We build garden machines for a large tool brand, which reopens our price every year. Its customers have small, sloping family lawns and no time to mow. They need a robotic lawn mower that stays outdoors all season, keeps inside a buried boundary wire, finds its own way back to charge, and is safe when a child or a pet comes near. The owner must be able to set the cutting height by hand and change worn blades with one common hand tool. A dealer must be able to replace the battery without opening the sealed electronics.

The brand's charging dock already exists. Its tongue sits 107 mm above the ground, has one contact on each edge, and needs a clear opening 70 mm wide and 22 mm high. It supplies 25.2 V at up to 2 A.

We plan 30,000 mowers a year. Processes and suppliers are open.

| Need | Target or limit |
|---|---|
| Lawn kept short | 400 m² |
| Length × width × height, for gates, shrubs and carton | at most 620 × 400 × 260 mm |
| Mass, carried in one hand | at most 9 kg |
| Slope climbed | 30% |
| Cutting width | at least 160 mm |
| Cutting height | from 25 mm or lower to 50 mm or higher |
| Supply; cutting power | 24 V class; 60 W |
| Water | IPX5 |
| Safety | EN 50636-2-107; blades at rest within 2 s of a stop or lift |
| Cost to make, with battery, without dock | at most €160 |

---

**What the lawn asks of the machine**

1. *Drive force.* I size at the 9 kg limit. On a 30% slope the weight pulls back with 88 N × 0.287 = 25 N, and I allow 10% of the weight, 9 N, for rolling in grass. On wheels of 103 mm radius that is 34 N × 0.103 m = 3.5 N·m, or 1.75 N·m per driven wheel. In a turn one wheel may have to give all 3.5 N·m for a moment.

2. *Area and energy.* A 179 mm cut at 0.31 m/s sweeps about 200 m² an hour. With 60 W for cutting and some 15 W for driving, a 21.6 V, 4 Ah pack (86 Wh) lasts about 1.15 h, or 230 m². Recharging at 2 A takes a little over 2 h. A twelve-hour day then sweeps about 800 m², twice the lawn, which leaves room for the overlap of a random pattern.

**Fitting wheels, disc and casters into 400 mm**

3. *Two driven rear wheels and two casters.* Four driven wheels would climb better, but two more gearmotors would weigh on the €160. A steered axle needs a linkage and a servo. Two wheels at different speeds drive and steer with the same two motors.

4. *Motors end to end on the axle.* Each gearbox and motor is 90 mm long. With their faces 102 mm from the middle, 24 mm stays free between their backs. Worm drives would be shorter across but waste much of the drive power in friction.

5. *The disc lies between the axles,* 105 mm ahead of the rear one. Its blade tips run at 89.5 mm radius and the wheels' inner faces stand at 127 mm. The casters sweep 62 mm round their stems. With the stems 140 mm apart, they miss each other by 16 mm and the blade tips by 38 mm. A single caster in the middle would save a wheel but give the nose a narrower stance.

**Cutting with 60 W**

6. *Three swinging blades on a plastic disc.* A rigid bar takes more power and passes every blow to the shaft. A hinged 0.6 mm blade folds back. At 3,400 rpm each 2.6 g blade pulls with 0.0026 kg × 0.072 m × 356² = 24 N, which holds it out in grass. A 40 mm brushless motor rated 0.15 N·m turns the disc directly, without belt or gear. An aluminium hub joins the two.

7. *Only the cutter moves for height.* Raising the whole body would move the wheels and the dock's mouth as well. The motor stands in a cup that slides in a guide. A knob turns two helical ramps through 288°, which move the cup through 40 mm, with five detented settings. The second ramp pushes the cup down, so the sealing boot can't hold it up.

**Dry inside, loose outside**

8. *A sealed chassis under a floating shell.* One body for both jobs would need its seal to survive every collision. The lower and upper chassis meet on a soft sponge cord, 3.8 mm in a 2.3 mm groove, under twelve screws. A solid cord would spread the rim between them. A rubber boot seals the moving cup, because a sliding ring would run in grass juice.

9. *The shell is the collision sensor.* It stands on three rubber posts and moves 5 mm before its rings meet buffers on the chassis. A magnet in it passes a Hall sensor inside, so it needs no opening in the seal. A pin at the tail lets it slide lengthwise and swing. A hit on the side of the nose turns it 0.7° and moves the magnet about 3 mm.

10. *Lift and stop.* The casters fall 10 mm when the nose is raised, and magnets on their stems leave two Hall sensors. A tilt sensor covers other lifts, but only past the 17° of a 30% slope, when a raised tail is already some 120 mm up. So a Hall sensor must also notice the shell's tail pulling up on its rear posts; their stretch has to be measured. The red button opens a relay, which cuts all three drives and lays the motors' supply on a 1.8 Ω resistor, so braking needs no battery.

**From motor to grass**

11. *Wheel axis.* The 169:1 planetary gearmotor gives 2.5 N·m rated and 4.5 N·m peak, against 1.75 and 3.5 needed. The wheel's middle stands 33.5 mm outside its 6002 bearing. With the whole weight on these two wheels, 44 N each, that bearing takes about 140 N and the gearbox's own bore about 95 N. The bearing is far from its static rating of about 2.8 kN; the bore has to prove itself in jolts. A lip seal runs outside the bearing.

12. *Dock.* The socket sits on the chassis, where it keeps its height, and 7 mm behind the bumper's mouth: 5 mm for the shell's float and 2 mm for the buffers' give, which has to be measured. A funnel in the bumper leads the tongue in.

**How the pieces are made**

At 30,000 a year, moulds pay for themselves, and almost every housing piece is injection moulded.

- Shell, bumper, trim, lid, rear panel, stop button, charging socket and wheel caps: ASA, because sun reaches them or they face the weather. The chassis halves lie in the shell's shade, so they are cheaper ABS.
- Wheels, hatch, guard and cutter guide: PP-GF30. Disc and motor flanges: PA6-GF30, for blows and bearing load. Motor cup: PBT-GF30, which hardly swells. Ramps: acetal. Caster wheels: PP, welded round their bearings.
- Tyres: TPE moulded over the wheels. Boot and posts: pressed EPDM.
- Blades: stamped, hardened and ground stainless steel. Blade screws: cold headed. Caster rods: bent 8 mm stainless rod.
- The motor flange's bearing seat is bored after moulding. Faces where mould halves shut on each other lean 4°.

Bought: gearmotors, cutter motor, battery, switches, bearings, shaft seals, O-rings, connectors and the other screws. Both sides use the same type of gearmotor and the same flange.

**Leads**

The battery, switch and charging leads run along the right side and most signal leads along the left. The cutter's lead leaves through the cup's lug and has a loop for the 40 mm of travel. The upper chassis' leads have 200 mm to spare, so it can stand beside the tub while they are plugged in. One sealed plug joins the shell's lead to the chassis.

**Assembly and service**

1. Fit switch, USB socket, bushes, posts and buffers to the lower chassis.
2. Slide in the two drives, each built on its flange.
3. Build the cutter on the bench, boot included, and screw it onto the well.
4. Fit pad, battery, gasket and hatch, then casters, charging socket and main board.
5. Lay the seal, close the upper chassis and fit the knob.
6. Fit guard, hub, disc, blades and wheels.
7. Build the shell aside, plug it in and screw it to its posts.

A 2.5 mm hex key changes the blades. The battery comes out below after six screws, one of them reached through a hole in the disc; the cutter is first set to its lowest height and the casters are swung forward.

**Check against the brief**

The model below still lacks the tail's lift sensor, the moving guard and the battery's connector; all three hold up its release.

| Target | Verdict |
|---|---|
| 400 m² | to be tested; about 800 m² swept a day |
| Size | met: about 561 × 346 × 231 mm of 620 × 400 × 260 mm |
| Mass | met as drawn: 8.1 of 9 kg; whether the shell's rubber posts hold when it is carried by the tail's grip has to be tested |
| 30% slope | torque met: 1.75 of 2.5 N·m per wheel; grip on wet grass to be tested, once the driven wheels' share of the weight is worked out |
| Cutting width | met: 179 mm against 160 mm |
| Cutting height | met: 20 to 60 mm as drawn; the moving guard leaves at least 50 mm |
| 24 V; 60 W | 24 V met: 21.6 V pack; 60 W met as the motor's nameplate rating, but 0.15 N·m × 356/s = 53 W reaches the disc; if the brand means 60 W there, the motor must be rated 0.17 N·m |
| Dock | opening met: at least 74 × 23.5 mm clear for 70 × 22 mm, centred at 107 mm; the contacts rest about 55 mm apart, and the brand must still give the tongue's width to check their grip |
| IPX5 | to be tested |
| Season outdoors | sun and frost to be tested |
| Boundary wire; return to dock | to be tested; two coils on the front board are to sense the wire |
| EN 50636-2-107, 2 s | missed for a lifted tail; else to be tested; braking estimated at 1.8 s |
| Blades | met: three screws, one 2.5 mm hex key |
| Battery | partly missed: the chassis halves stay closed, but with the hatch off the lead's 16 mm hole is open into them, so the work needs a dry place; a sealed panel connector must close the hole, and its height over the pack has to be worked out |
| €160 | not costed; parts and moulds must be priced; two drives, direct cutter drive, ABS chassis and shared parts serve it |

Trade-offs and open points:

- The blades leave about 83 mm uncut along an edge.
- At the 20 mm setting they hang 30 mm below the guard's lip and 11 mm below the shell's skirt, so their distance from the edge must keep feet away. The safety test has to show that it does. The guard must hang on the cup, with its lip below the blades at every setting. Over the disc's 10 mm it needs some 6 mm for air and its own plate, so at the 50 mm setting its top stands at 66 mm, clear of the chassis floor at 80 mm; whether 60 mm can stay has to be worked out.
- A sideways hit right at the tail pin barely moves the shell. This stays open: the tail's missing Hall sensor must notice it too, and the pin's guide needs side play for that.
- The wheels have no brake; only gear drag holds the mower on a slope, which has to be tested. If the mower rolls, one brake between the motors must grip both shafts without power, with 25 N × 0.103 m / (2 × 169) = 8 mN·m on each. The 24 mm between their backs is too short for two brakes, and the room for one beside the leads is still to be checked.
- The boot stiffens the knob at the lowest setting, to an estimated 0.8 N·m, or 31 N at its rim, which has to be measured.

design.py (build123d, millimetres) builds the pieces and their assembly, and ends with product, the parts list, where each made piece names the folder of its shop programs. Its other words: bodies: what moves as one, the first standing still; joins: how the copies of a body hold; joints: a tree, each at 0 in the pose drawn; holds_by: the pair that keeps a setting, or hand, or load; lifted: off the floor for this move; stops: copies that meet at the end of a range; couples: gears, screws, belts and cables; followers: pushed along until they touch; rolls: how it runs on the floor; springs: their two ends; cables: drawn only; order: each copy with the way it comes from, and how far; show: about six seconds of the product at work; along: threaded on before the wire is fixed; slings: cloth or cord fast to two bodies; bends: pressed aside as the other moves; yearly: how many are made in a year; spec: the ratings, loads, sizes and flows of such a product; turn: leaves its place by turning; drives: what moves each axis; unit: two parts of one bought reducer or screw. Part 1 of 4:

FILE: design.py
"""Robotic lawn mower. Origin: on the ground under the rear axle; x to the mower's left, y toward its tail."""
import functools
import math
from bisect import bisect
from itertools import accumulate

from build123d import *


def oblong(w, h, r, x=0, y=0):
    """Corners (x, y, radius) of a rounded rectangle."""
    return [(x + a * w / 2, y + b * h / 2, r) for a, b in ((1, -1), (1, 1), (-1, 1), (-1, -1))]


# ---------------------------------------------------------------- axes
SIDES = (1, -1)             # left, right
AXLE_Z = 103                # also the radius over the lugs
DISC_Y = -105
CUT_LOW, CUT_HIGH, CUT_STEPS = 20, 60, 5
CUT = 50                    # height of the blades as drawn
STEM_X, STEM_Y, TRAIL, CASTER_R = 70, -281, 24, 37.5
STEM_DROP = 10              # the casters fall this far when the nose is lifted
FLOAT, BUFFER_GIVE = 5, 2   # the shell gives this much in a collision, and its rubber buffers at most so much more
DRAFT = math.tan(math.radians(1))
SLIGHT = math.tan(math.radians(0.6))
SHUT_OFF = math.tan(math.radians(4))        # the lean of faces where the halves of a mould shut on each other
WALL_FILLET, THIN_FILLET, RIB_FILLET = 1.6, 1.2, 1       # inside corners of the mouldings: walls over 3, thinner walls, ribs and bosses
PILOT_22, PILOT_29, PILOT_35, PILOT_42 = 1.8, 2.45, 2.9, 3.5        # cored for thread-forming screws of 2.2, 2.9, 3.5 and 4.2
CLEAR_22, CLEAR_35, CLEAR_42 = 2.6, 3.9, 4.6
PRESS = 0.08                # a bored seat is so much under its bearing

# ---------------------------------------------------------------- shell
SHELL_WALL, LIP, FOOT_Z, WAIST_Z = 3.4, 1.8, 20, 122
SPINE = [(-385, 168), (-360, 175), (-325, 183), (-270, 194), (-230, 203), (-190, 211), (-140, 219), (-90, 225),
         (-45, 227), (0, 225), (40, 220), (70, 213), (100, 202), (130, 186), (161, 165), (175, 154)]        # y, z of the deck's middle line
CROWN = [(-385, 700), (-280, 800), (-150, 1400), (40, 1400), (175, 650)]    # y, radius of the deck across
# Stations from nose to tail. knee: top of the side wall; spread: how far the wall stands out at the waist and at the foot; crease and brow: lower and upper
# edge of the stepped shoulder; ridge: edge of the deck, with how sharp it is (0 to 1); a point without z lies on the deck.
STATIONS = [
    # knee            spread     crease            brow              ridge
    ((0, -385, 142), (0.5, 3), (0, -384, 145), (0, -360, 175), (0, -330, 0)),
    ((38, -384, 142), (0.5, 3), (38, -383, 145), (30, -359, 174), (26, -329, 0)),
    ((72, -379, 141), (0.5, 3), (72, -378, 144), (56, -355, 173), (48, -325, 0)),
    ((99, -367, 141), (0.5, 3), (98, -366, 144), (78, -346, 172), (65, -316, 0)),
    ((118, -348, 141), (0.5, 3), (117, -347, 144), (94, -330, 172), (77, -302, 0)),
    ((132, -320, 142), (0.5, 3), (131, -320, 145), (105, -304, 174), (84, -283, 0)),
    ((142, -281, 143), (0.5, 3), (141, -281, 146), (110, -269, 178), (85, -256, 0.3)),
    ((148, -235, 146), (1, 5), (147, -235, 149), (114, -231, 184), (88, -221, 0.7)),
    ((152, -193, 149), (1.9, 9), (151, -193, 152), (117, -191, 189), (91, -184, 0.9)),
    ((154, -158, 150), (2.6, 12), (149, -157, 158), (120, -154, 194), (94, -148, 1)),
    ((160, -132, 147), (1.8, 9), (146, -129, 166), (121, -122, 199), (96, -120, 1)),
    ((166, -109, 152), (1, 4.5), (143, -104, 182), (121, -98, 205), (98, -96, 1)),
    ((166, -81, 190), (2.2, 5.4), (141, -76, 201), (120, -73, 212), (99, -70, 1)),
    ((165, -43, 214), (3.2, 6.6), (140, -42, 218), (120, -41, 220), (100, -40, 1)),
    ((165, 0, 222), (3.3, 6.7), (140, 0, 225), (121, 0, 222), (102, 0, 1)),
    ((165, 45, 216), (3.2, 6.6), (140, 44, 219), (123, 43, 216), (105, 42, 1)),
    ((165, 85, 194), (2.8, 6), (141, 84, 199), (125, 82, 201), (108, 80, 1)),
    ((163, 114, 162), (3.5, 6), (141, 111, 179), (126, 108, 185), (110, 105, 1)),
    ((149, 131, 161), (7, 9), (135, 126, 170), (122, 123, 177), (108, 120, 0.7)),
    ((121, 143, 163), (8, 10), (115, 138), (109, 134), (101, 129, 0)),
    ((84, 153, 165), (8.3, 10.3), (82, 149), (79, 144), (75, 138, 0)),
    ((43, 159, 165), (8, 10), (42, 154), (41, 148), (39, 142, 0)),
    ((0, 161, 165), (8, 10), (0, 156), (0, 150), (0, 143, 0))]
STEPS, STEP_DEPTH, STEP_END = 8, 1.3, 11        # steps in the shoulder; they run out at this station
STEP_FADE = {9: 0.8, 10: 0.25}
EDGE_Z, SKIRT_Z, TAIL_Z, BUMPER_END = 93, 31, 66, -169
LIP_W = 10
SIDE_EDGE = [(-420, EDGE_Z, 0), (-216, EDGE_Z, 34), (BUMPER_END - 1, 43, 0)]            # y, z, radius of the shell's lower edge over the bumper
NOTCH = [(66, 126, 6), (85, EDGE_Z - 1, 0)]                                             # x, z, radius of its cut-out in the nose
ARCH_R = 111
ARCH = [(-87, 0, 0), (-87, 43, 2), (-ARCH_R, 72, 60), (-ARCH_R, AXLE_Z + ARCH_R, ARCH_R - 1), (ARCH_R + 5, AXLE_Z + ARCH_R, ARCH_R + 2), (ARCH_R + 8, TAIL_Z + 2, 0),
        (ARCH_R + 16, TAIL_Z - 2, 0), (ARCH_R + 16, 0, 0)]
ARCH_RIM = 6
TRIM = [(46, -281, 0), (76, -257, 38), (90, 64, 9), (64, 64, 6), (47, 40, 16)]         # half outlines: x, y, radius
LID = [(60, -258, 34), (61, 19, 42)]
SEAM_Y, GAP = -58, 0.5
TRIM_SINK, TRIM_T, LID_RISE, LID_T = 1.2, 2.4, 3.6, 2.5
STOP = [(0, -312, 150), (43, -305, 7), (44, -259, 2)]
PLATEAU, PLATEAU_H = [(0, 94, 300), (66, 100, 18), (80, 149, 4), (0, 159, 300)], 6
RAIN_Y, RAIN_Z, RAIN_BOSS, RAIN_PITCH = 54, 224, (29, 22), 8
ELECTRODE = dict(d=3, length=9, head=5, head_h=1.8, edge=1)
GRIP_W, GRIP_Z = 110, 90
TAIL_LEDGE, TAIL_FADE = 2, 12       # the tail stands out so far under the waist; the larger the fade, the sooner this runs out toward the corners
TAIL_PANEL = (1, 163)               # the plateau runs on down the tail: how far it stands out, and its upper edge
LABEL, LABEL_DEPTH = oblong(86, 34, 2, 0, 124), 0.4         # the field for the warning signs
TAIL_RIBS = [(72, 153), (88, 150), (120, 139)]              # x, and y of the rib's free edge

# ---------------------------------------------------------------- bumper
BUMPER_IN, BUMPER_T, BUMPER_Z = 0.6, 3.4, 29
GROOVES, GROOVE_PITCH, GROOVE_W, GROOVE_DEPTH, GROOVE_TOP = 8, 27, 12, 5.5, 81
MOUTH_W, MOUTH_H, MOUTH_Z, MOUTH_Y = 76, 25, 107, -373
FUNNEL = [(56, 92, 5), (46, 123, 5)]
TEETH_Y, TOOTH_W, SOLE_Z = (-321, -283, -245, -209), 7, 38.5
SOLE = [(-420, BUMPER_Z, 0), (-355, BUMPER_Z, 0), (-343, SOLE_Z, 8), (-193, SOLE_Z, 8), (-183, SKIRT_Z + 0.5, 3), (-140, SKIRT_Z + 0.5, 0)]       # y, z, radius
FLANGE_EDGE = [(0, -374, 500), (103, -361, 50), (135, -305, 120), (149, -200, 0), (151, -100, 0)]     # inner edge of the sole
BUMPER_RIBS = (12, 38)
BUMPER_TOP = EDGE_Z + LIP_W - 3.3
TONGUE_Y, TONGUE_W, TONGUE_H, TONGUE_IN = (-354, -285), 14, 12, (4.3, 6.5)      # its tongues slide into holders in the shell; their faces, from the skin

# ---------------------------------------------------------------- drive wheels
WHEEL_X, WHEEL_W = 127, 38                      # inner face, width
LUGS, TREAD_R, RIM_R, CAP_R = 24, 95, 90.7, 85
CAP_T, CAP_FILLET = 2, 1
WIDE_POCKET = [(0, 13, 3), (27, 29, 4), (35, 70, 4), (0, 85.5, 70)]
WIDE_FLOOR = [(0, 20, 3), (26.4, 35.6, 4), (34.2, 69.5, 3.5), (0, 84.6, 69)]
NARROW_POCKET = [(5, 26, 4.9), (15, 78, 4)]

# ---------------------------------------------------------------- fittings of the shell
HINGE_Y, HINGE_D, LID_OPEN = SEAM_Y - 18, 6, 105
LID_RIB_X, LID_RIB_END, LID_ARM_X, LID_FILLET = 56.5, -150, 59, 0.8
LID_STOP = (-23, -4)        # y and z of the shell's stop for the lid's arm, from the hinge
WINDOW = [(54, -244, 24), (54, LID_RIB_END - 6, 0), (58.3, LID_RIB_END - 2, 0), (58.3, HINGE_Y - 19, 0), (62, HINGE_Y - 19, 0), (62, -53, 0)]
STOP_Y, STOP_SWING, STOP_GAP, STOP_TRAVEL = -269, 5.5, 1, 1.5       # pivot, its swing, idle stroke, and travel of the switch, which opens at 0.6
SWITCH_Y, SPRING_X, KEEPERS = -291, 24, [(14, -298)]
DRAIN_D, DRAINS = 5, [(35, -298)]       # rain leaves the stop button's well here
TRIM_SCREWS = [(59, -256), (69.5, -205), (72, -104), (72, 38)]
PANEL_SCREWS = [(38, -38), (0, 2)]
CUP_DEPTH = 9
POSTS, POST_TOP, EYELET_L = [(94, 107), (0, -340)], 164, 3.4
NOSE_SCREWS, NOSE_SCREW_Z = [(58, -359)], 131
END_SCREW = (156, -161)
BUMP_AT, BUMP_Z = (64, -165), 192
BUFFERS, BUFFER = [(34, -338)], (12, 20, 15)                # rubber sleeves on the chassis' nose: bore, outside, length
FENCE_Z, FENCE_T = 140.5, 1.5                               # the shell's rings round them, which end its float every way
CLIP_X, CLIP_W, CLIPS = -96, 3, {22: 208, -20: 212, -135: 199, -246: 183}       # slots in the ribs wedge the stop switch's lead; y: z of the slot's end
TAIL_PIN, TAIL_PIN_D, TAIL_PIN_Z = (0, 78), 12, 169         # the shell slides and swings on it
SIDE_RIBS = {-246: [(134, 104), (127, 146), (104, 172), (86, 184)], -135: [(146, 104), (137, 158), (112, 184), (74, 203)]}     # y: the rib's free edge, x and z
ROOF_RIBS = {-20: (118, 205), 22: (118, 201), 78: (118, 190), 124: (104, 170), 147: (62, 160)}                               # y: half its length, z of its edge

# ---------------------------------------------------------------- chassis
WALL, FLOOR_Z, SPLIT_Z, FLANGE_T = 3.8, 80, 134, 4.2
TUB = [(103, -308, 22), (103, 65, 20), (52, 123, 15)]
APRON = [(30, -360, 14), (46, -338, 10), (92, -328, 25), (111, -296, 30), (111, 131, 16)]
RIM_SCREWS = [(66, -320), (115, -255), (115, -150), (115, -43), (115, 80), (30, 135)]
SEAL_OUT, SEAL_D, SEAL_GROOVE = 2.5, 3.8, (4, 2.3)          # how far outside the tub's floor it runs; sponge cord; groove
GROOVE_FILLET = 0.6
BAY_Y = -207
HATCH, HATCH_T, HATCH_NOTCH = oblong(172, 104, 14, 0, BAY_Y), 3, oblong(14, 8, 1, 0, -259)
HATCH_SCREWS = [(0, -249), (69.5, -249), (69.5, -167), (0, -165)]       # the last is reached through a hole in the disc
PACK, BAY_TOP = (114, 68, 42), 130                          # the 4 Ah pack and its bay
BAY = oblong(121, 70.5, 5, 0, BAY_Y)
PAD_CORNER = [(59.4, 12, 3), (57, 18, 3), (57, 34, 4)]      # the pad's ends reach between the ribs to the bay's walls
BATTERY_PAD, BATTERY_PAD_T = [(a * x, BAY_Y + b * y, r) for a, b in ((1, 1), (-1, 1), (-1, -1), (1, -1)) for x, y, r in PAD_CORNER[::a * b]], 8
PACK_LEAD, PAD_HOLE = (-40, -200), 16                       # the pack's plug passes here
USB_AT = (73, BAY_Y)
GASKET = [(x, BAY_Y + s * y, 6) for s in SIDES for x, y in ((84, 15), (62, 38.5), (-63.8, 38.5))[::s]]       # round bay and USB socket
GASKET_T, GASKET_SET, USB_WINDOW = 3, 2, oblong(12, 19, 1.5, *USB_AT)
WELL_R, WELL_TOP, BOOT_SEAT = 42, 116, 1.6                  # the cutter's well, and the gap that squeezes the boot's flange
GUIDE_PLAY, GUIDE_OUT, GUIDE_Z = 0.2, 55, (98, 172)         # the guide that closes it: play on the cup, outside, ends
GUIDE_LANDS, LAND_H, GUIDE_SCREW_R = (99, 130), 3, 54       # the cup slides on three lands at each of two heights
SWITCH_AT, SWITCH_POCKET, SWITCH_PANEL_Z = (-59, 69), (36, 50), 90
HOUSING, HOUSING_X, SOCKET_D = (54, 46), 116, 38
FLANGE_SCREWS = [(a * 21, b * 17) for a in SIDES for b in SIDES]
FLOOR_RIBS = [((0, 34), (101, 34)), ((0, -50), (101, -50)), ((44, -105), (101, -105)), ((32, 34), (32, 121)), ((88, -153), (88, -50)),
              ((34, -306), (34, -261))]
FLOOR_PAD = [(86, 11, 1), (99, 11, 1), (99, 58, 1), (90, 68, 1), (86, 68, 1)]
GUARD_SCREWS = [(57, -122), (56, -68)]
SOCKET_SCREWS, SOCKET_TOP = [(48, -329)], 122.5
LEAD_D, LEAD_X, LEAD_HOLE = 4, -58, 16.5                    # the charging lead, and the hole in the front wall that passes its plug
STEM_TOP, BUSH_SEAT = 122, 10
TOWER_Z = (92, STEM_TOP - STEM_DROP - 1)
ROOF_Z, CONSOLE_Z, LID_WALL = 166, 188, 3.2                 # upper chassis
CONSOLE = oblong(164, 194, 16, 0, -143)
KEYPAD, KEYPAD_T, KEYPAD_Z = oblong(88, 76, 10, 0, -190), 0.15, CONSOLE_Z - 0.5
KEY_WINDOW, KEY_GAP = 16, 0.25                              # the foil spans this hole over each key, and lies so far over it
KEYS, KEY_H = [(x, -176) for x in (-30, -10, 10, 30)], 13
LAMPS, BEEPER, PEEP_D = [(x, -206) for x in (-32, -16, 0, 16, 32)], (0, -158), 4
SHELL_SOCKET = (-54, 2)                                     # the shell's lead plugs in here
STOP_NOTCH, STOP_NOTCH_Z = oblong(44, 50, 6, 0, -300), 145  # the stop switch floats in it
LIP_PLAY = 0.4                                              # of the upper chassis' lip in the tub

# ---------------------------------------------------------------- boards
BOARD_T = 1.6
MAIN_BOARD, MAIN_Z, MAIN_SCREWS = [(82, -38, 3), (82, 66, 3), (42, 112, 3)], 125, [(68, -28), (25, 104)]
KEY_BOARD, KEY_Z, KEY_SCREWS = oblong(124, 86, 3, 10, -187), KEYPAD_Z - KEY_GAP - KEY_H, [(44, -224), (44, -150)]
FRONT_BOARD, FRONT_Z, FRONT_SCREWS = oblong(164, 32, 3, 0, -272), 137, [(30, -268)]
MAIN_PLUGS = {"left motor": (42, -29), "cutter": (0, -29), "right motor": (-42, -29), "battery": (-72, 0), "switch": (-72, 22), "charge": (-72, 44),
              "keypad": (72, 2), "front": (72, 28), "shell": (72, 50), "usb": (53, 74)}
MOTOR_PLUGS, POWER_PLUGS = ("left motor", "cutter", "right motor"), ("battery", "switch", "charge")
SIGNAL_PLUGS = ("keypad", "front")
KEY_PLUG, FRONT_PLUG = (60, -150), (0, -262)

# ---------------------------------------------------------------- wheel drives
RATIO, WHEEL_RPM = 169, 29
GEARBOX, WHEEL_MOTOR, GEARBOX_X = (32, 44), (36, 46), 102   # diameter, length; where its face lies
AXLE_D, AXLE_FLATS, HUB_L = 12, 9, 20
JOURNAL_D, JOURNAL_PLAY, WHEEL_BEARING_W = 15, 0.03, 9      # bearing 6002 and seal pass the flats untouched, and slide onto the journal
MOTOR_LEAD = (-8, 8)                                        # it leaves the motor's back, so that it follows the motor through the socket

# ---------------------------------------------------------------- cutter
DISC_R, BLADE_R, DISC_T, DISC_RPM = 71, 64, 3, 3400
BLADE, BLADE_EYE, BLADE_HOLE = (36, 18, 0.6), 10.5, 6.3     # the common robot mower blade
BLADE_PLAN = oblong(*BLADE[:2], 1, BLADE[0] / 2 - BLADE_EYE)
HUB_SCREW_R, DISH_Z = 13, 10
INSERT = dict(hole=5.6, length=7, flange=7.9, flange_t=0.9) # flanged heat-set insert M4, 6.3 over its knurl
GUARD_R, GUARD_Z, GUARD_FRONT, GUARD_T = 115, 50, -165, 3
CUP_D, CUP_H, CUP_OVER_CUT = 48, 88, 26
CUTTER_MOTOR, MOTOR_SEAT, MOTOR_SCREW_R = (40, 52), 8, 12.5
LUG_W, LUG_Z, LUG_H, LUG_R, LUG_WAY = 8.6, 79, 8, 32, 4.6   # the motor's lead leaves through the lug
KNOB_TURN = 72 * (CUT_STEPS - 1)
CAM_D, DIAL_D, DIAL_Z, DIAL_T, DETENT_R = (56.4, 64), 68, 181, 3.4, 18
KNOB_R, SPINDLE_D, SLEEVE_TOP = 26, 14.6, 194

# ---------------------------------------------------------------- casters
ROD_D, ROD_BEND, ROD_OUT, ROD_Z, CASTER_W = 8, 9, 31, 74, 36
HUB_PLUG = (13, 16.5, 1.2)                                  # hole, head and its height: the plug over the axle screw


# ---------------------------------------------------------------- outlines and drafted solids
SUB, KEEP = Mode.SUBTRACT, Mode.INTERSECT
SIDE_VIEW = Plane.YZ                                            # sketch y, z; runs along x
FRONT_VIEW = Plane((0, 0, 0), x_dir=(1, 0, 0), z_dir=(0, -1, 0))    # sketch x, z; runs toward the nose


def both(half):
    """The whole outline from its half at x >= 0."""
    return [*half, *((-c[0], *c[1:]) for c in reversed(half) if c[0])]


def blunt(corners, least):
    return [(x, y, max(r, least)) for x, y, r in corners]


def pairs(spots):
    return [(s * x, y) for x, y in spots for s in (SIDES if x else (1,))]


def polar(r, degrees, x=0, y=0):
    return x + r * math.cos(math.radians(degrees)), y + r * math.sin(math.radians(degrees))


def outline(corners, grow=0):
    """A closed wire through corners (x, y, radius), moved outward by grow."""
    points = [Vector(c[0], c[1]) for c in corners]
    hand = math.copysign(1, sum(a.cross(b).Z for a, b in zip(points, points[1:] + points[:1])))
    turns = []
    for k, p in enumerate(points):
        come, go = (p - points[k - 1]).normalized(), (points[(k + 1) % len(points)] - p).normalized()
        out = Vector(come.Y + go.Y, -come.X - go.X) * (hand / (1 + come.dot(go)))
        convex = math.copysign(1, come.cross(go).Z * hand)
        p, r = p + out * grow, corners[k][2] and max(corners[k][2] + convex * grow, 0.3)
        half = math.acos(come.dot(go)) / 2
        turns.append((p - come * r * math.tan(half), p + (go - come).normalized() * r * (1 / math.cos(half) - 1), p + go * r * math.tan(half), r))
    edges = []
    for k, (start, middle, end, r) in enumerate(turns):
        edges.append(Edge.make_line(turns[k - 1][2], start))
        if r:
            edges.append(Edge.make_three_point_arc(start, middle, end))
    return Wire(edges)


def prism(corners, z0, z1, grow0=0, grow1=None, on=Plane.XY):
    """The outline from z0 to z1, grown by grow0 and grow1 at its ends."""
    start = on.offset(z0).location * outline(corners, grow0)
    if grow1 is None or grow1 == grow0:
        return Solid.extrude(Face(start), on.z_dir * (z1 - z0))
    return Solid.make_loft([start, on.offset(z1).location * outline(corners, grow1)], ruled=True)


def drafted(corners, z0, z1, grow=0, draft=DRAFT, on=Plane.XY):
    """The outline at z0, narrowing toward z1 (widening, with a negative draft)."""
    return prism(corners, z0, z1, grow, grow - abs(z1 - z0) * draft, on)


def cone(d0, d1, z0, z1, x=0, y=0, on=Plane.XY):
    base = Plane(on.from_local_coords((x, y, z0)), z_dir=on.z_dir * math.copysign(1, z1 - z0))
    return Solid.make_cylinder(d0 / 2, abs(z1 - z0), base) if d0 == d1 else Solid.make_cone(d0 / 2, d1 / 2, abs(z1 - z0), base)


def rod(d, z0, z1, x=0, y=0, on=Plane.XY):
    return cone(d, d, z0, z1, x, y, on)


def boss(d, tip, root, x=0, y=0, on=Plane.XY):
    """A drafted boss or core pin, d across at its tip."""
    return cone(d, d + 2 * SLIGHT * abs(root - tip), tip, root, x, y, on)


def bore(d, mouth, end, x=0, y=0, on=Plane.XY):
    """A cored hole, d across at its mouth."""
    return cone(d, d - 2 * SLIGHT * abs(end - mouth), mouth, end, x, y, on)


def brick(x0, x1, y0, y1, z0, z1):
    return Solid.make_box(abs(x1 - x0), abs(y1 - y0), abs(z1 - z0), Plane((min(x0, x1), min(y0, y1), min(z0, z1))))


def rib(a, b, t, tip, root, on=Plane.XY):
    """A drafted rib from a to b, t thick at its tip."""
    side = Vector(b[1] - a[1], a[0] - b[0]).normalized() * (t / 2)
    return drafted([(p[0] + s * side.X, p[1] + s * side.Y, 0) for p, s in ((a, 1), (b, 1), (b, -1), (a, -1))], tip, root, draft=-SLIGHT, on=on)


def lathe(profile, degrees=360):
    """A solid of revolution about z through corners (r, z) or (r, z, radius)."""
    return Solid.revolve(Face(FRONT_VIEW.location * outline([(*c, 0)[:3] for c in profile])), degrees, Axis.Z)


def rims(shape, z):
    """The edges that lie level at this height."""
    return shape.edges().filter_by(lambda e: all(abs((e @ t).Z - z) < 0.001 for t in (0, 0.5, 1)))


def rounded(solid, z, r):
    """The solid with its edges at this height rounded."""
    return solid.fillet(r, rims(solid, z))


def vaulted(room, r):
    """The room with the edges of its ceiling rounded."""
    return room.solid().fillet(r, max(room.faces(), key=lambda f: f.normal_at().Z).edges())


def roots(shape, z, way=1):
    """The inside corners where walls stand on a floor at this height; with way -1, where they hang from a ceiling."""
    floors, walls = set(), set()
    for face in shape.faces():
        rise = [(v.Z - z) * way for v in face.vertices()]
        if max(rise) > 0.001:
            walls.update(face.edges())
        elif min(rise) > -0.001 and face.normal_at().Z * way > 0:
            floors.update(face.edges())
    return rims(shape, z).filter_by(lambda e: e in floors and e in walls)


def footed(solid, z, r, way=1):
    """A wall or rib with a fillet round its foot, and the piece of floor that it stands on at this height (of ceiling, with way -1)."""
    box = solid.bounding_box()
    whole = solid + brick(box.min.X - 1.2 * r, box.max.X + 1.2 * r, box.min.Y - 1.2 * r, box.max.Y + 1.2 * r, z - 0.5 * way, z)
    return whole.fillet(r, roots(whole, z, way))


def around(shape, count, start=0):
    return [shape.rotate(Axis.Z, start + 360 * k / count) for k in range(count)]


def mirrored(*shapes):
    return [*shapes, *(s.mirror(Plane.YZ) for s in shapes)]


def along(table, t):
    """A smooth curve through the table's (t, value) rows."""
    k = min(max(bisect([row[0] for row in table], t) - 1, 0), len(table) - 2)
    (t0, v0), (t1, v1) = table[k], table[k + 1]
    slope = [(b[1] - a[1]) / (b[0] - a[0]) for a, b in ((table[max(k - 1, 0)], table[k + 1]), (table[k], table[min(k + 2, len(table) - 1)]))]
    u, h = (t - t0) / (t1 - t0), t1 - t0
    return (1 + 2 * u) * (1 - u) ** 2 * v0 + u * (1 - u) ** 2 * h * slope[0] + u * u * (3 - 2 * u) * v1 + u * u * (u - 1) * h * slope[1]


# ---------------------------------------------------------------- the skin, from which shell, bumper, trim and lid are cut
def deck(x, y):
    return along(SPINE, y) - x * x / (2 * along(CROWN, y))


def on_deck(p):
    return Vector(p[0], p[1], p[2] if len(p) > 2 else deck(p[0], p[1]))


@functools.cache
def deck_face():
    return Shell.make_loft([Wire(Edge.make_bezier((-110, y, deck(110, y)), (0, y, 2 * deck(0, y) - deck(110, y)),
                                                  (110, y, deck(110, y)))) for y in range(-330, 171, 25)]).face()


def layer(low, high):
    """All that lies between two heights over the deck."""
    return Solid.extrude(deck_face().translate((0, 0, low)), (0, 0, high - low))


def patch(corners, low, high, grow=0):
    """The outline cut from a layer over the deck."""
    return (prism(corners, 120, 290, grow) & layer(low, high)).solid()


def ring(points):
    """The left half of a line round the mower, from nose to tail."""
    return Edge.make_spline(points, [Vector(points[1].X, 0, 0), Vector(-points[-2].X, 0, 0)], parameters=list(range(len(points))), scale=False)


def heading(points):
    curve = ring(points)
    return [Vector(curve.geom_adaptor().DN(k, 1)).normalized() for k in range(len(points))]


@functools.cache
def rings():
    """Rows of points round the mower, from the foot of the wall to the middle of the deck."""
    knee = [Vector(s[0]) for s in STATIONS]
    out = [Vector(t.Y, -t.X, 0).normalized() for t in heading(knee)]
    foot, waist = ([Vector(p.X, p.Y, z) + n * s[1][k] for p, n, s in zip(knee, out, STATIONS)] for k, z in ((1, FOOT_Z), (0, WAIST_Z)))
    crease, brow = ([on_deck(s[k]) for s in STATIONS] for k in (2, 3))
    ridge = [on_deck(s[4][:2]) for s in STATIONS]
    chord = [(a + b) / 2 for a, b in zip(brow, ridge)]
    cheek = [m + (on_deck((m.X, m.Y)) - m) * ((1 - s[4][2]) / 2) for m, s in zip(chord, STATIONS)]
    well = [Vector(p.X * 0.3, -150 + (p.Y + 95) * 0.3) for p in ridge]
    inner = [[on_deck(tuple(a + (b - a) * (k / 5))[:2]) for a, b in zip(ridge, well)] for k in range(1, 6)]
    return [foot, waist, knee, crease, brow, cheek, ridge, *inner]


@functools.cache
def inset(depth):
    """The rings, depth under the skin."""
    rows, moved = rings(), []
    for j, row in enumerate(rows):
        moved.append([])
        for k, (p, t) in enumerate(zip(row, heading(row))):
            a, b = (t.cross(rows[i + 1][k] - rows[i][k]).normalized() for i in (max(j - 1, 0), min(j, len(rows) - 2)))
            way = (a + b) / (1 + a.dot(b))
            moved[j].append(p - (Vector(a.X, a.Y, 0) if j == 0 else way) * depth)
    return moved


def band(rows, a=0, b=len(STATIONS) - 1):
    """The face through rings, from station a to station b."""
    ways = lambda row: [Vector(ring(row).geom_adaptor().DN(k, 1)) for k in (a, b)]
    return Shell.make_loft([Wire(Edge.make_spline(row[a:b + 1], ways(row), parameters=list(range(a, b + 1)), scale=False)) for row in rows]).face()


def closed(faces, first, last):
    """The solid within the left side's faces and their mirror images, between two flat rings."""
    return Solid(Shell(mirrored(*faces) + [Face(Wire(mirrored(ring(row)))) for row in (first, last)]))


def steps(crease, brow):
    """The rings of the stepped shoulder: each step has a root under the slope and a nose on it."""
    out = [(a + b).cross(q - p).normalized() for a, b, p, q in zip(heading(crease), heading(brow), crease, brow)]
    fade = [STEP_FADE.get(k, k < STEP_END) for k in range(len(crease))]
    line = lambda share, depth: [p + (q - p) * (share / (STEPS + 0.3)) - n * (depth * f) for p, q, n, f in zip(crease, brow, out, fade)]
    return [crease, *(row for k in range(STEPS) for row in (line(k + 0.3, 0), line(k + 0.72, STEP_DEPTH))), brow]


@functools.cache
def skin(depth=0):
    """The whole body, depth under the skin; a chimney in the lid's opening closes it."""
    r = inset(depth)
    foot = [Vector(p.X, p.Y, FOOT_Z - depth) + Vector(p.X - q.X, p.Y - q.Y, 0) * (depth / (WAIST_Z - FOOT_Z)) for p, q in zip(r[0], r[1])]
    top = [Vector(p.X * (0.8 - depth / 10), -150 + (p.Y + 150) * (0.8 - depth / 10), 240 + depth) for p in r[-1]]
    rows = steps(*r[3:5])
    shoulder = [band(r[3:5])] if depth else [*(band(pair, b=STEP_END) for pair in zip(rows, rows[1:])), band(r[3:5], a=STEP_END)]
    return closed([band(rows) for rows in ([foot, r[1]], r[1:3], r[2:4], r[4:7], r[6:], [r[-1], top])] + shoulder, foot, top)


@functools.cache
def skirt(depth):
    """The side wall alone, depth under the skin and carried on upward."""
    foot, waist, knee = rings()[:3]
    out = [Vector(t.Y, -t.X, 0).normalized() * depth for t in heading(knee)]
    rows = [[p - n for p, n in zip(row, out)] for row in (foot, waist, knee)]
    top = [Vector(p.X, p.Y, 250) for p in rows[2]]
    return closed([band(pair) for pair in (rows[:2], rows[1:], [rows[2], top])], rows[0], top)


def wall_at(station, z, depth=0):
    """The point of the side wall at that station and height, and the way out there."""
    foot, waist = (ring(row).geom_adaptor() for row in rings()[:2])
    a, b, t = Vector(foot.Value(station)), Vector(waist.Value(station)), Vector(foot.DN(station, 1))
    out = Vector(t.Y, -t.X, 0).normalized()
    return a + (b - a) * ((z - FOOT_Z) / (WAIST_Z - FOOT_Z)) - out * depth, out


def station_at(x=None, y=None):
    """The station of the nose's wall with that x, or that y."""
    low, high = 0, 12
    for _ in range(24):
        middle = (low + high) / 2
        p = wall_at(middle, BUMPER_Z)[0]
        low, high = (middle, high) if (p.X < x if y is None else p.Y < y) else (low, middle)
    return low


def under_edge(rise):
    """All that lies under the shell's lower edge over the bumper, moved up by rise."""
    y, z, _ = SIDE_EDGE[-1]         # from here down it leans for the mould's shut-off
    side = prism([(-420, 0, 0), *SIDE_EDGE, (y + z * SHUT_OFF, 0, 0)], -190, 190, rise, on=SIDE_VIEW)
    return side + prism(both([*NOTCH, (NOTCH[1][0], 10, 0)]), 340, 410, rise, on=FRONT_VIEW)


# ---------------------------------------------------------------- shell and what it carries
HINGE_Z = round(deck(68, HINGE_Y) - TRIM_SINK - HINGE_D / 2 - 0.5, 1)
STOP_Z = round(deck(50, STOP_Y) - TRIM_SINK - HINGE_D / 2 - 0.8, 1)
WELL_Z = 177                # floor of the stop button's well
STOP_FOOT = WELL_Z + 3.9    # lower edge of the button, which lands on that floor
WELL_T = 2.5
LID_FRONT = LID[0][1]
SPRINGS, SPRING_TOP = pairs([(SPRING_X, SWITCH_Y)]), 192
STOP_SPRING = dict(wire=0.7, outer=8, active_coils=6, free_length=19, fitted_length=SPRING_TOP - WELL_Z)


def cup_floor(x, y):
    return round(deck(x, y)) - CUP_DEPTH


def lip_zone():
    """Where the raised band runs: along the lower edge and round the arches."""
    rim = ARCH_R + ARCH_RIM
    sides = [(-430, 10, 0), (-430, EDGE_Z + LIP_W, 0), (-210, EDGE_Z + LIP_W, 42), (-158, SKIRT_Z + 13, 4), (-rim - 2, SKIRT_Z + 13, 5), (-rim, AXLE_Z + rim, rim - 1),
             (rim + 5, AXLE_Z + rim, rim + 2), (rim + 10, 10, 0)]
    nose = prism(both([*NOTCH, (NOTCH[1][0], 60, 0)]), 340, 410, LIP_W - 1, on=FRONT_VIEW)
    return (prism(sides, -190, 190, on=SIDE_VIEW) - brick(-150, 150, -200, 200, 0, 300)) + nose


def tail_ledge(depth=0):
    return skirt(TAIL_FADE + depth).translate((0, TAIL_FADE + TAIL_LEDGE, 0)) & brick(-200, 200, 100, 200, 0, WAIST_Z - 1 - depth)


def tail_reliefs():
    """The ledge, the grip on it, and the panel over it."""
    (rise, top), x = TAIL_PANEL, PLATEAU[2][0]
    grip = prism(both([(GRIP_W / 2 - 4, GRIP_Z, 5), (GRIP_W / 2, 10, 0)]), -190, -150, on=FRONT_VIEW)
    return [tail_ledge(), tail_ledge(-LIP) & grip, skirt(-rise) & drafted(oblong(2 * x + 2, 50, 0, 0, 165), WAIST_Z - 5, top)]


def arch_opening(grow=0):
    return mirrored(prism(ARCH, 150, 180, grow - 0.5, grow + 0.25, on=SIDE_VIEW))


def cradle(x0, x1, y, z, wall):
    """An open bed for a trunnion; with wall, the plastic round it."""
    w = HINGE_D + 0.3 + 2 * wall
    bed = [(y + a, z + b, r) for a, b, r in both([(w / 2, -w / 2, w / 2 - 0.2), (w / 2 + 0.3, 12, 0)])]
    return prism(bed, x0, x1 + wall, on=SIDE_VIEW)


def stop_well(grow=0):
    return drafted(both(STOP), 205, WELL_Z - grow, 1.3 + grow)


def plateau(grow, rise):
    return drafted(both(PLATEAU), 160, 215, grow + 1, 0.06) & layer(-12 + rise - PLATEAU_H, rise)


def rain_boss(grow):
    w, h = RAIN_BOSS
    return drafted(oblong(w, h, h / 2 - 0.5, 0, RAIN_Y), RAIN_Z + grow, 205 + grow, grow, -0.15)


def shell_ribs():
    corners = lambda edge: [(*p, 0) for p in (*edge, (edge[-1][0], 230), (180, 230), (180, edge[0][1]))]
    sides = [rib((70, y), (175, y), 1.3, 100, 215) & prism(corners(edge), -y - 5, -y + 5, on=FRONT_VIEW) for y, edge in SIDE_RIBS.items()]
    tail = [rib((x, y), (x, 185), 1.2, TAIL_Z + 12, 185) for x, y in TAIL_RIBS]
    ribs = [*mirrored(*sides, *tail), *(rib((-x, y), (x, y), 1.7, z, 230) for y, (x, z) in ROOF_RIBS.items())]
    clips = [rib((CLIP_X, y - 3), (CLIP_X, y + 3), CLIP_W, z, z - 15) for y, z in CLIPS.items()]
    return [shape.cut(*clips) for shape in ribs]


def wall_plan(y, corners):
    """An outline beside the left wall at y; its corners are the depth under the skin and the way toward the tail."""
    p, out = wall_at(station_at(y=y), BUMPER_TOP + TONGUE_H / 2)
    return [(p.X - out.X * depth - out.Y * way, p.Y - out.Y * depth + out.X * way, 0) for depth, way in corners]


def tongue_holder(y):
    """Two hooked ribs, between which a tongue of the bumper slides up."""
    w, n, z = TONGUE_W / 2 + 0.4, TONGUE_IN[1] + 0.3, BUMPER_TOP + 0.6
    hook = [(1, w), (n, w), (n, w - 3), (n + 1.3, w - 3), (n + 1.3, w + 1.3), (1, w + 1.3)]
    return [drafted(wall_plan(y, [(depth, s * way) for depth, way in hook]), z, 160, 0, -SLIGHT) for s in SIDES]


def fence(x, y):
    """The ring that meets a buffer, with the rib that ties it to the nose."""
    d = BUFFER[1] + 2 * FLOAT + 0.25
    return (boss(d + 2 * FENCE_T, FENCE_Z, 190, x, y) + rib((x, y - d / 2), (x, -390), FENCE_T, FENCE_Z, 190)) - bore(d, FENCE_Z, 191, x, y)


# The room inside the shell, less all that hangs in it
def shell_room():
    cups = [boss(12.4, cup_floor(*p) - 2.5, deck(*p) + 2, *p) for p in pairs(TRIM_SCREWS + PANEL_SCREWS)]
    beds = mirrored(cradle(62, 68, HINGE_Y, HINGE_Z, 2), cradle(45, 53, STOP_Y, STOP_Z, 2))
    bosses = [*(boss(7, POST_TOP, 215, *p) for p in pairs(POSTS)), *(boss(6.8, NOSE_SCREW_Z, 185, *p) for p in pairs(NOSE_SCREWS)),
              boss(13, BUMP_Z, 225, *BUMP_AT), boss(TAIL_PIN_D, TAIL_PIN_Z, 215, *TAIL_PIN),
              *mirrored(rib((END_SCREW[0] - 2.6, END_SCREW[1]), (170, END_SCREW[1]), 4.8, SKIRT_Z + 4, 145))]
    fins = [rib((x - a, y - b), (x + a, y + b), 1.4, POST_TOP, 215) for x, y in pairs(POSTS) for a, b in ((6.5, 0), (0, 6.5))]      # they stand on the posts' walls
    lid_stops = mirrored(rib((58.4, HINGE_Y + LID_STOP[0]), (68, HINGE_Y + LID_STOP[0]), 3, HINGE_Z + LID_STOP[1], 225))
    holders = mirrored(*(hook for y in TONGUE_Y for hook in tongue_holder(y)))
    rebate = skirt(0.3) & under_edge(LIP_W - 3) & brick(-200, 200, -420, BUMPER_END + 2, 25, 200)       # the bumper's upper edge lies in it
    well = rounded(stop_well(WELL_T), WELL_Z - WELL_T, RIB_FILLET + WELL_T)
    room = (skin(SHELL_WALL) - well).solid()
    room = room.fillet(THIN_FILLET, new_edges(skin(SHELL_WALL), well, combined=room))
    room = room.fuse(vaulted(plateau(-SHELL_WALL, PLATEAU_H - 3.8), WALL_FILLET), vaulted(rain_boss(-2.6), THIN_FILLET), tail_ledge(SHELL_WALL), rebate)
    return room.cut(*cups, *beds, *bosses, *fins, *lid_stops, *shell_ribs(), *(fence(*p) for p in pairs(BUFFERS)), *holders)


@functools.cache
def make_shell():
    cups = [(*p, cup_floor(*p)) for p in pairs(TRIM_SCREWS + PANEL_SCREWS)]
    with BuildPart() as shell:
        add([skin(), plateau(0, PLATEAU_H), rain_boss(0), skirt(-LIP) & lip_zone(), *tail_reliefs()])
        # lower edge, wheel arches, the bed of the trim and the label's field
        add([under_edge(0), brick(-200, 200, -200, 0, 0, SKIRT_Z), brick(-200, 200, 0, 200, 0, TAIL_Z), *arch_opening(),
             patch(both(TRIM), -TRIM_SINK, 30, 0.4), patch(LABEL, PLATEAU_H - LABEL_DEPTH, 30)], mode=SUB)
        add(shell_room(), mode=SUB)
        # window under the lid, the stop button's well with the springs' seats, the switch's hole and the drains, and the trunnions' beds
        well = rounded(stop_well(), WELL_Z, RIB_FILLET).cut(*(boss(5.5, WELL_Z + 3, WELL_Z - 1, *p) for p in SPRINGS))
        openings = [prism(both(WINDOW), 192, 260), well, rod(12.2, WELL_Z - 4, WELL_Z + 1, 0, SWITCH_Y),
                    *(rod(8, WELL_Z - 4, WELL_Z + 1, x, y + 0.7) for x, y in pairs(KEEPERS)),
                    *(rod(DRAIN_D, WELL_Z - 4, WELL_Z + 1, *p) for p in pairs(DRAINS)),
                    *mirrored(cradle(58.5, 68, HINGE_Y, HINGE_Z, 0), cradle(40, 53, STOP_Y, STOP_Z, 0))]
        # cups and holes for the screws
        holes = [*(boss(8, z, z + 14, x, y) for x, y, z in cups), *(rod(CLEAR_35, z - 4, z + 1, x, y) for x, y, z in cups),
                 *(bore(PILOT_35, POST_TOP, deck(*p) - 3.5, *p) for p in pairs(POSTS)),
                 *(bore(PILOT_35, NOSE_SCREW_Z, 163, *p) for p in pairs(NOSE_SCREWS)),
                 *(bore(PILOT_22, SKIRT_Z + 4, SKIRT_Z + 16, *p) for p in pairs([END_SCREW]))]
        # the magnet's seat, and the cores of its boss and of the tail pin
        cores = [rod(10.2, BUMP_Z, BUMP_Z + 4, *BUMP_AT), bore(8.4, BUMP_Z + 4, deck(*BUMP_AT) - 3.5, *BUMP_AT),
                 bore(TAIL_PIN_D - 4.6, TAIL_PIN_Z, deck(*TAIL_PIN) - 3.5, *TAIL_PIN)]
        # dish of the rain sensor, with the electrodes' holes
        dish = [drafted(oblong(20, 13, 6, 0, RAIN_Y), RAIN_Z + 1, RAIN_Z - 0.8, 0, 0.3),
                *(rod(ELECTRODE["d"] - PRESS, RAIN_Z - 4, RAIN_Z + 1, *p) for p in pairs([(RAIN_PITCH / 2, RAIN_Y)]))]
        add(openings + holes + cores + dish, mode=SUB)
    return shell.part


def groove_stations():
    return [station_at(x=GROOVE_PITCH * (k + 0.5) - k * k / 4) for k in range(GROOVES // 2)]


def groove(station, grow=0):
    """One of the bumper's upright grooves; grown, the ridge behind it."""
    (low, out), (high, _) = (wall_at(station, z, BUMPER_IN) for z in (BUMPER_Z, GROOVE_TOP))
    slant, back = -out.X / out.Y, GROOVE_DEPTH + grow
    mouth = 2.2 * grow - 4

    def section(p, w, z):
        corners = [(s * (w / 2 + grow - 0.3 * d), d) for s, d in ((-1, mouth), (1, mouth), (1, back), (-1, back))]
        return Wire.make_polygon([(p.X + x, p.Y + d + slant * x, z + (grow - 0.06 * d) * (z == GROOVE_TOP)) for x, d in corners])

    return Solid.make_loft([section(low, GROOVE_W + 2, BUMPER_Z - 4 + 2 * grow), section(high, GROOVE_W, GROOVE_TOP)], ruled=True)


def funnel(grow=0):
    """The lead-in to the charging socket."""
    throat = [(MOUTH_W / 2, MOUTH_Z - MOUTH_H / 2, 5), (MOUTH_W / 2, MOUTH_Z + MOUTH_H / 2, 5)]
    return Solid.make_loft([FRONT_VIEW.offset(d).location * outline(both(c), g) for c, d, g in ((throat, -MOUTH_Y - (grow == 0) * 0.2, grow), (FUNNEL, 387, grow + 0.5))],
                           ruled=True)


def under_sole(rise=0):
    """All that lies under the bumper's sole, moved up by rise; the sole is lifted along the sides."""
    return prism([(-420, 0, 0), *SOLE, (-140, 0, 0)], -190, 190, rise, on=SIDE_VIEW)


def tooth(y):
    """A U-shaped tooth under the sole, open toward the inside."""
    p, out = wall_at(station_at(y=y), SOLE_Z, BUMPER_IN + 0.15)
    slant = -out.Y / out.X
    plan = lambda w, x0, x1: [(p.X + x + s * w * slant, y + s * w, 0) for x, s in ((x0, -1), (x0, 1), (x1, 1), (x1, -1))]
    w = TOOTH_W / 2 + 0.5
    return drafted(plan(w, 0, -7.5), SOLE_Z + 0.6, BUMPER_Z + 1, 0, 0.06) - drafted(plan(w - 2.2, -2.4, -9), SOLE_Z + 0.7, BUMPER_Z, 0, -0.03)


def bumper_tab(plan, x, y, top, t):
    """A flat tab for a screw at x, y; it thins toward the tail."""
    return prism(plan, top - t - 1, top + 1) & drafted(oblong(40, t, 0, x, top - t / 2), -y + 25, -y - 10, 25 * SLIGHT, SLIGHT, FRONT_VIEW)


def tongue_plan(y):
    return wall_plan(y, [(depth, s * TONGUE_W / 2) for s in SIDES for depth in TONGUE_IN[::s]])


def tongue(y):
    """A tongue on the bumper's upper edge, and its root, which runs out into the wall toward the nose."""
    plan, out = tongue_plan(y), wall_at(station_at(y=y), BUMPER_TOP)[1]
    x, front, _ = plan[2]
    run = -2.7 / (out.Y + SHUT_OFF * out.X)
    root = [*wall_plan(y, [(2.5, TONGUE_W / 2)]), *plan[1:3], (x - run * SHUT_OFF, front - run, 0)]
    blade = prism(plan, BUMPER_TOP - 2, BUMPER_TOP + TONGUE_H)
    thinning = drafted(oblong(400, 12, 0, 0, BUMPER_TOP), 30 - y, -20 - y, 0.35, 2 * DRAFT, FRONT_VIEW)
    return [prism(root, BUMPER_TOP - 7, BUMPER_TOP) & thinning, blade.chamfer(0.5, None, blade.edges().group_by(Axis.Z)[-1])]

@functools.cache
def make_bumper():
    inner = skirt(BUMPER_IN + BUMPER_T)
    over_flange = prism([(-420, SOLE_Z + 4.8, 0), (-192, SOLE_Z + 2.2, 6), (-181, SKIRT_Z + 4, 0), (-140, SKIRT_Z + 3.5, 0), (-140, 200, 0), (-420, 200, 0)], -190, 190,
                        on=SIDE_VIEW)
    over_nose = drafted(both([(113, BUMPER_Z + 3.6, 0), (113, 60, 0)]), 400, 325, 0, -SLIGHT, FRONT_VIEW)
    slope = prism([(-383, BUMPER_Z + 2, 0), (-371.5, BUMPER_Z + 2, 0), (-375, MOUTH_Z - 14, 0), (-383, MOUTH_Z - 14, 0)], 0, 60, on=SIDE_VIEW)
    ribs = [rib((x, BUMPER_Z), (x, MOUTH_Z), 1.5, 370, 384, FRONT_VIEW) & slope for x in BUMPER_RIBS]
    with BuildPart() as bumper:
        add(skirt(BUMPER_IN) & under_edge(BUMPER_TOP - EDGE_Z))
        add(brick(-200, 200, BUMPER_END - 0.3, 0, 0, 200), mode=SUB)
        room = inner.cut(*mirrored(*(groove(s, 2.6) for s in groove_stations()), *ribs), funnel(2.6))
        add(room & over_flange.fuse(over_nose, prism(both(FLANGE_EDGE), 0, 60)), mode=SUB)
        add([funnel(), *mirrored(*(groove(s) for s in groove_stations())), under_sole()], mode=SUB)
        add(mirrored(*(tooth(y) for y in TEETH_Y), *(shape for y in TONGUE_Y for shape in tongue(y))))
        # tabs for the screws into the shell
        x, y = END_SCREW
        add(mirrored(bumper_tab([(x - 6.3, y - 14, 0), (x + 3.8, y - 14, 0), (x + 3.5, y + 5, 2), (x - 5.5, y + 5, 3)], x, y, SKIRT_Z + 4, 3.3)))
        x, y = NOSE_SCREWS[0]
        add(mirrored(bumper_tab([(x - 8, y - 21, 0), (x + 8, y - 18.5, 0), (x + 5.5, y + 5.5, 5), (x - 5.5, y + 5.5, 5)], x, y, NOSE_SCREW_Z, 3)))
        add([*(rod(CLEAR_22, 20, 40, *p) for p in pairs([END_SCREW])), *(rod(CLEAR_35, 120, 140, *p) for p in pairs(NOSE_SCREWS))], mode=SUB)
    return bumper.part


def deck_bosses(spots, top):
    """Screw bosses that reach from a cover down into the shell's cups, and their holes."""
    return ([boss(7.2, cup_floor(*p), 240, *p) & layer(-30, top - 1) for p in pairs(spots)],
            [bore(PILOT_35, cup_floor(*p), deck(*p) + top - 1.9, *p) for p in pairs(spots)])


@functools.cache
def make_trim():
    bosses, holes = deck_bosses(TRIM_SCREWS, TRIM_T - TRIM_SINK)
    with BuildPart() as trim:
        add(patch(both(TRIM), -TRIM_SINK, TRIM_T - TRIM_SINK))
        add([prism(both(LID), 150, 260, GAP), brick(-TRIM[0][0], TRIM[0][0], -300, -240, 150, 260)], mode=SUB)
        add(bosses)
        add(holes, mode=SUB)
    return trim.part


def cover_blank(y0, y1):
    """Lid or rear panel: a crowned plate with a sloping rim, between two places along the mower."""
    z0, z1 = 190, 235
    outside = drafted(both(LID), z0, z1, 0, 0.012) & brick(-80, 80, y0, y1, 0, 300)
    room = drafted(both(LID), z0, z1, -2.2, 0.012) & layer(-7, LID_RISE - LID_T)
    return (outside & layer(-TRIM_SINK + 0.1, LID_RISE)) - vaulted(room, THIN_FILLET)


def trunnions(x0, x1, y, z):
    return mirrored(rod(HINGE_D, x0, x1, y, z, SIDE_VIEW))


def lid_web(x, corners):
    """A drafted web under the lid; its corners are y, z and radius, from the hinge."""
    side = prism([(HINGE_Y + y, HINGE_Z + z, r) for y, z, r in corners], x - 2, x + 2, on=SIDE_VIEW)
    return side & rib((x, LID_RIB_END - 2), (x, SEAM_Y), 2.1, HINGE_Z - 25, 235) & layer(-40, LID_RISE - 1)


def shut(y, z):
    """Where a point of the open lid lies when it is shut, from the hinge."""
    return polar(math.hypot(y, z), math.degrees(math.atan2(z, y)) + LID_OPEN)


@functools.cache
def make_lid():
    (stop_y, stop_z), tail, nose = LID_STOP, SEAM_Y - HINGE_Y - 1.2, LID_RIB_END - HINGE_Y
    with BuildPart() as lid:
        add(cover_blank(-300, SEAM_Y - 1))
        # ribs along its sides, the arms that meet the shell when it is open, and the trunnions
        ribs = [(nose, 12, 0), (nose + 0.5, -3, 0), (-6, -7, 5), (8, -7, 3), (tail - 3, 12, 0)]
        arm = [(-10, 12, 0), (-7, -5, 3), (*shut(stop_y + 6, stop_z), 2), (*shut(stop_y - 3, stop_z), 1), (tail - 0.6, -22, 1.5), (tail, 12, 0)]
        add(mirrored(lid_web(LID_RIB_X, ribs), lid_web(LID_ARM_X, arm)))
        inner_sides = lid.edges().filter_by(lambda e: all(LID_RIB_X - 2 < abs((e @ t).X) < LID_RIB_X for t in (0, 0.5, 1)))
        fillet(inner_sides.group_by(SortBy.LENGTH, tol_digits=1)[-1], LID_FILLET)
        add(trunnions(LID_ARM_X, 67.5, HINGE_Y, HINGE_Z))
        add(rod(64, 150, 260, 0, LID_FRONT - 19), mode=SUB)         # finger notch
    return lid.part


@functools.cache
def make_rear_panel():
    bosses, holes = deck_bosses(PANEL_SCREWS, LID_RISE)
    with BuildPart() as panel:
        add(cover_blank(SEAM_Y, 100))
        add(rod(41.4, -80, 80, HINGE_Y, HINGE_Z, SIDE_VIEW) & layer(-30, LID_RISE - 1.05), mode=SUB)      # the lid's tail swings here
        add(bosses)
        add(holes, mode=SUB)
    return panel.part


def stop_body(inset):
    """The stop button's outside, or its hollow."""
    slope = [(-320, 150, 0), (-320, 191.5 - inset, 0), (-271, 202 - inset, 3), (-250, 195.5 - inset, 0), (-250, 150, 0)]
    left, right = Vector(60, -330, 186.5 - inset), Vector(-60, -330, 186.5 - inset)
    legs = Wire.make_polygon([left, (60, -330, 150), (-60, -330, 150), right], close=False)
    crown = Solid.extrude(Face(Wire([Edge.make_three_point_arc(right, (0, -330, 190 - inset), left), *legs.edges()])), (0, 90, 19))
    scoop = Solid.make_sphere(45 + inset).translate((0, -245, 235))
    return (drafted(blunt(both(STOP), 2 * inset), STOP_FOOT - inset, 205, -inset, 0.03) & prism(slope, -60, 60, on=SIDE_VIEW) & crown) - scoop


@functools.cache
def make_stop_button():
    with BuildPart() as button:
        add(stop_body(0))
        fillet(button.edges().filter_by(lambda e: e.center().Y < -273 and e.bounding_box().min.Z > 188), 1.2)
        room = stop_body(2.2).solid()
        sides = room.faces().filter_by(lambda f: abs(f.normal_at().Z) < 0.1)
        add(room.fillet(THIN_FILLET, sides.edges().filter_by(lambda e: e.bounding_box().min.Z > STOP_FOOT)), mode=SUB)
        add(trunnions(42, 52.5, STOP_Y, STOP_Z))
        # stem, spring seats, and the bosses whose washers hold it down against its springs
        tip, keep = WELL_Z + 3.5 + STOP_GAP, WELL_Z - WELL_T
        inner = [boss(9, tip, 205, 0, SWITCH_Y) - bore(5, tip, 206, 0, SWITCH_Y), *(boss(4.4, SPRING_TOP - 3, 205, *p) for p in SPRINGS),
                 *(rib((x - a, y - b), (x + a, y + b), 1.4, SPRING_TOP, 205) for x, y in SPRINGS for a, b in ((4.2, 0), (0, 4.2))),
                 *(boss(5.8, keep, 205, *p) - bore(PILOT_29, keep, keep + 10, *p) for p in pairs(KEEPERS))]
        reach = stop_body(1) + prism(both(STOP), 160, STOP_FOOT + 1, -1.1)
        add([shape & reach for shape in inner])
    return button.part


def make_stop_spring():
    return tube(STOP_SPRING["outer"] - 2 * STOP_SPRING["wire"], STOP_SPRING["outer"], STOP_SPRING["fitted_length"])


# ---------------------------------------------------------------- drive wheels, about z with the outer face up
RIM_T, RING_T, WHEEL_WEB, CAP_SKIRT = 3.2, 3, 3.8, 10
CAP_Z, RIB_TOP = WHEEL_W - 1, WHEEL_W - 2
BARBS, BARB, BARB_Z = 6, 0.75, -7          # of the cap
RIM_LEAN = WHEEL_W * SLIGHT


def double_d(d, flats, z0, z1, draft=0):
    return cone(d, d - 2 * draft * (z1 - z0), z0, z1) & drafted(oblong(flats, 2 * d, 0), z0, z1, 0, draft)


# The ribs round the wheel, which the tyre is moulded over
def rim_ribs():
    return around(rib((CAP_R + 1.2, 0), (RIM_R + 1.4, 0), 2, 0, RIB_TOP), LUGS)


# Slots from the wheel's back, whose ends hold the cap's barbs; they lean for a shut-off on the three sides that stand clear of the rim
def snap_slots():
    end, top = oblong(2.6, 9, 0, CAP_R - 0.2), CAP_Z + BARB_Z + 0.05
    return around(drafted(end, top, 0, 0, -SHUT_OFF) & drafted(end, top, 0, 3, -SLIGHT).translate((-3, 0, 0)), BARBS, 180 / LUGS)


@functools.cache
def make_tyre():
    half = WHEEL_W / 2
    lug = [(TREAD_R - 1.5, -3.4, 0), (AXLE_Z - 0.01, -1, 0.5), (AXLE_Z - 0.01, 1, 0.5), (TREAD_R - 1.5, 3.4, 0)]
    with BuildPart() as tyre:
        with BuildSketch(FRONT_VIEW):
            Polygon((RIM_R + RIM_LEAN, 0), (TREAD_R - 0.3, 0), (TREAD_R, half), (TREAD_R - 0.3, WHEEL_W), (RIM_R, WHEEL_W), (RIM_R, WHEEL_W - RING_T), align=None)
        revolve(axis=Axis.Z)
        add(around(drafted(lug, half, WHEEL_W, 0, SLIGHT), LUGS) + around(drafted(lug, half, 0, 0, SLIGHT), LUGS, 180 / LUGS))
        add(rim_ribs(), mode=SUB)
    return tyre.part


@functools.cache
def make_wheel():
    inner = CAP_R + 0.2
    with BuildPart() as wheel:
        with BuildSketch(FRONT_VIEW):
            Polygon((0, 0), (inner + RIM_T - RIM_LEAN, 0), (inner + RIM_T, WHEEL_W - RING_T), (RIM_R, WHEEL_W - RING_T), (RIM_R, WHEEL_W),
                    (inner + 0.6, WHEEL_W), (inner, WHEEL_W - 1), (inner - RIM_LEAN, WHEEL_WEB), (9.3, WHEEL_WEB), (9, HUB_L), (0, HUB_L), align=None)
        revolve(axis=Axis.Z)
        at_hub, at_rim = roots(wheel, WHEEL_WEB).sort_by(SortBy.RADIUS)
        fillet(at_rim, WALL_FILLET)
        fillet(at_hub, RIB_FILLET)
        # spokes and seats for the cap
        spoke = footed(rib((8, 0), (inner + 0.5, 0), 2.2, HUB_L - 1, 2), WHEEL_WEB, RIB_FILLET)
        add(around(spoke, 12, 15) + around(rib((CAP_R - 2.2, 0), (inner + 1, 0), 1.8, CAP_Z - CAP_SKIRT, 2), 12))
        add(rim_ribs())
        add(snap_slots(), mode=SUB)
        add(drafted([(-4.55, -4.1, 0), (0, -8, 5.9), (4.55, -4.1, 0), (4.55, 4.1, 0), (0, 8, 5.9), (-4.55, 4.1, 0)], 0, HUB_L, 0, -SLIGHT), mode=SUB)
    return wheel.part


def cap_pockets(grow):
    """The cap's six pockets; grown, the walls round them. Its face lies in z = 0."""
    slope = 0.12
    top = -1 if grow else 1
    pocket = lambda half, depth, z, r, *grows: rounded(prism(both(half), -depth - grow, z, *(grow + g for g in grows)), -depth - grow, r + grow)
    wide = [pocket(WIDE_POCKET, 4, top, CAP_FILLET / 2, -0.5, 0.1), pocket(WIDE_FLOOR, 11, -3, CAP_FILLET, -8 * slope, 0)]
    narrow = pocket(NARROW_POCKET, 14, top, CAP_FILLET, -15 * slope, 0.1)
    return [*(s for part in wide for s in around(part, 3, 180)), *around(narrow, 3)]


@functools.cache
def make_wheel_cap():
    with BuildPart() as cap:
        add(lathe([(0, 0), (CAP_R - 0.1, 0, 0.8), (CAP_R, BARB_Z), (CAP_R - 0.2, -CAP_SKIRT), (CAP_R - 1.8, -CAP_SKIRT), (CAP_R - 2, -CAP_T, CAP_FILLET),
                   (0, -CAP_T)]))
        barb = [(CAP_R - 1, BARB_Z, 0), (CAP_R + BARB, BARB_Z, 0), (CAP_R - 0.4, -CAP_SKIRT, 0), (CAP_R - 1, -CAP_SKIRT, 0)]
        add(around(prism(barb, -4, 4, on=FRONT_VIEW), BARBS, 180 / LUGS))
        within = rod(2 * CAP_R - 2, -20, 0)
        add([footed(wall, -CAP_T, CAP_FILLET / 2, -1) & within if wall.bounding_box().max.Z > -CAP_T else wall for wall in cap_pockets(CAP_T - 0.2)])
        add(cap_pockets(0), mode=SUB)
        add(rod(4.6, -0.5, 1) - rod(2.8, -1, 2), mode=SUB)       # round the gate
    return cap.part


# ---------------------------------------------------------------- chassis
INSIDE_Z = FLOOR_Z + WALL
LEDGE_Z = FLOOR_Z + HATCH_T
REBATE_Z = LEDGE_Z + GASKET_SET
AXLE_VIEW = Plane((0, 0, AXLE_Z), x_dir=(0, 1, 0), z_dir=(1, 0, 0))     # sketch y, z about the axle; runs along x
STEMS = pairs([(STEM_X, STEM_Y)])
GATE_PAD = (0, 113)
SLOT_Y = DISC_Y - WELL_R - 4                                # a blind pocket cores the floor between hatch and well
FLOOR_SLOT = both([(18, SLOT_Y - 1.5, 1.4), (18, SLOT_Y + 5, 1.4), (8, SLOT_Y + 1.5, 20)])
GUIDE_SEAT = WELL_TOP - WALL
WELL_RIM = GUIDE_SEAT - BOOT_SEAT
GUIDE_SCREWS = [polar(GUIDE_SCREW_R, 45 + 90 * k, 0, DISC_Y) for k in range(4)]
FRONT_WALL = TUB[0][1] - (MOUTH_Z - FLOOR_Z) * DRAFT        # its outer face, where the charging lead passes


def ears(z0, z1):
    """Lugs from the rim out to its screws."""
    roots = {-320: (66, -309), 80: (92, 78), 135: (30, 125)}
    arms = [rib((x, y), roots.get(y, (x - 10, y)), 9, z0, z1) for x, y in RIM_SCREWS]
    return mirrored(*arms, *(boss(10.4, z0, z1, *p) for p in RIM_SCREWS))


def lead_hole():
    return bore(LEAD_HOLE + 0.1, -FRONT_WALL + 1, -FRONT_WALL - WALL - 1, LEAD_X, MOUTH_Z, FRONT_VIEW)
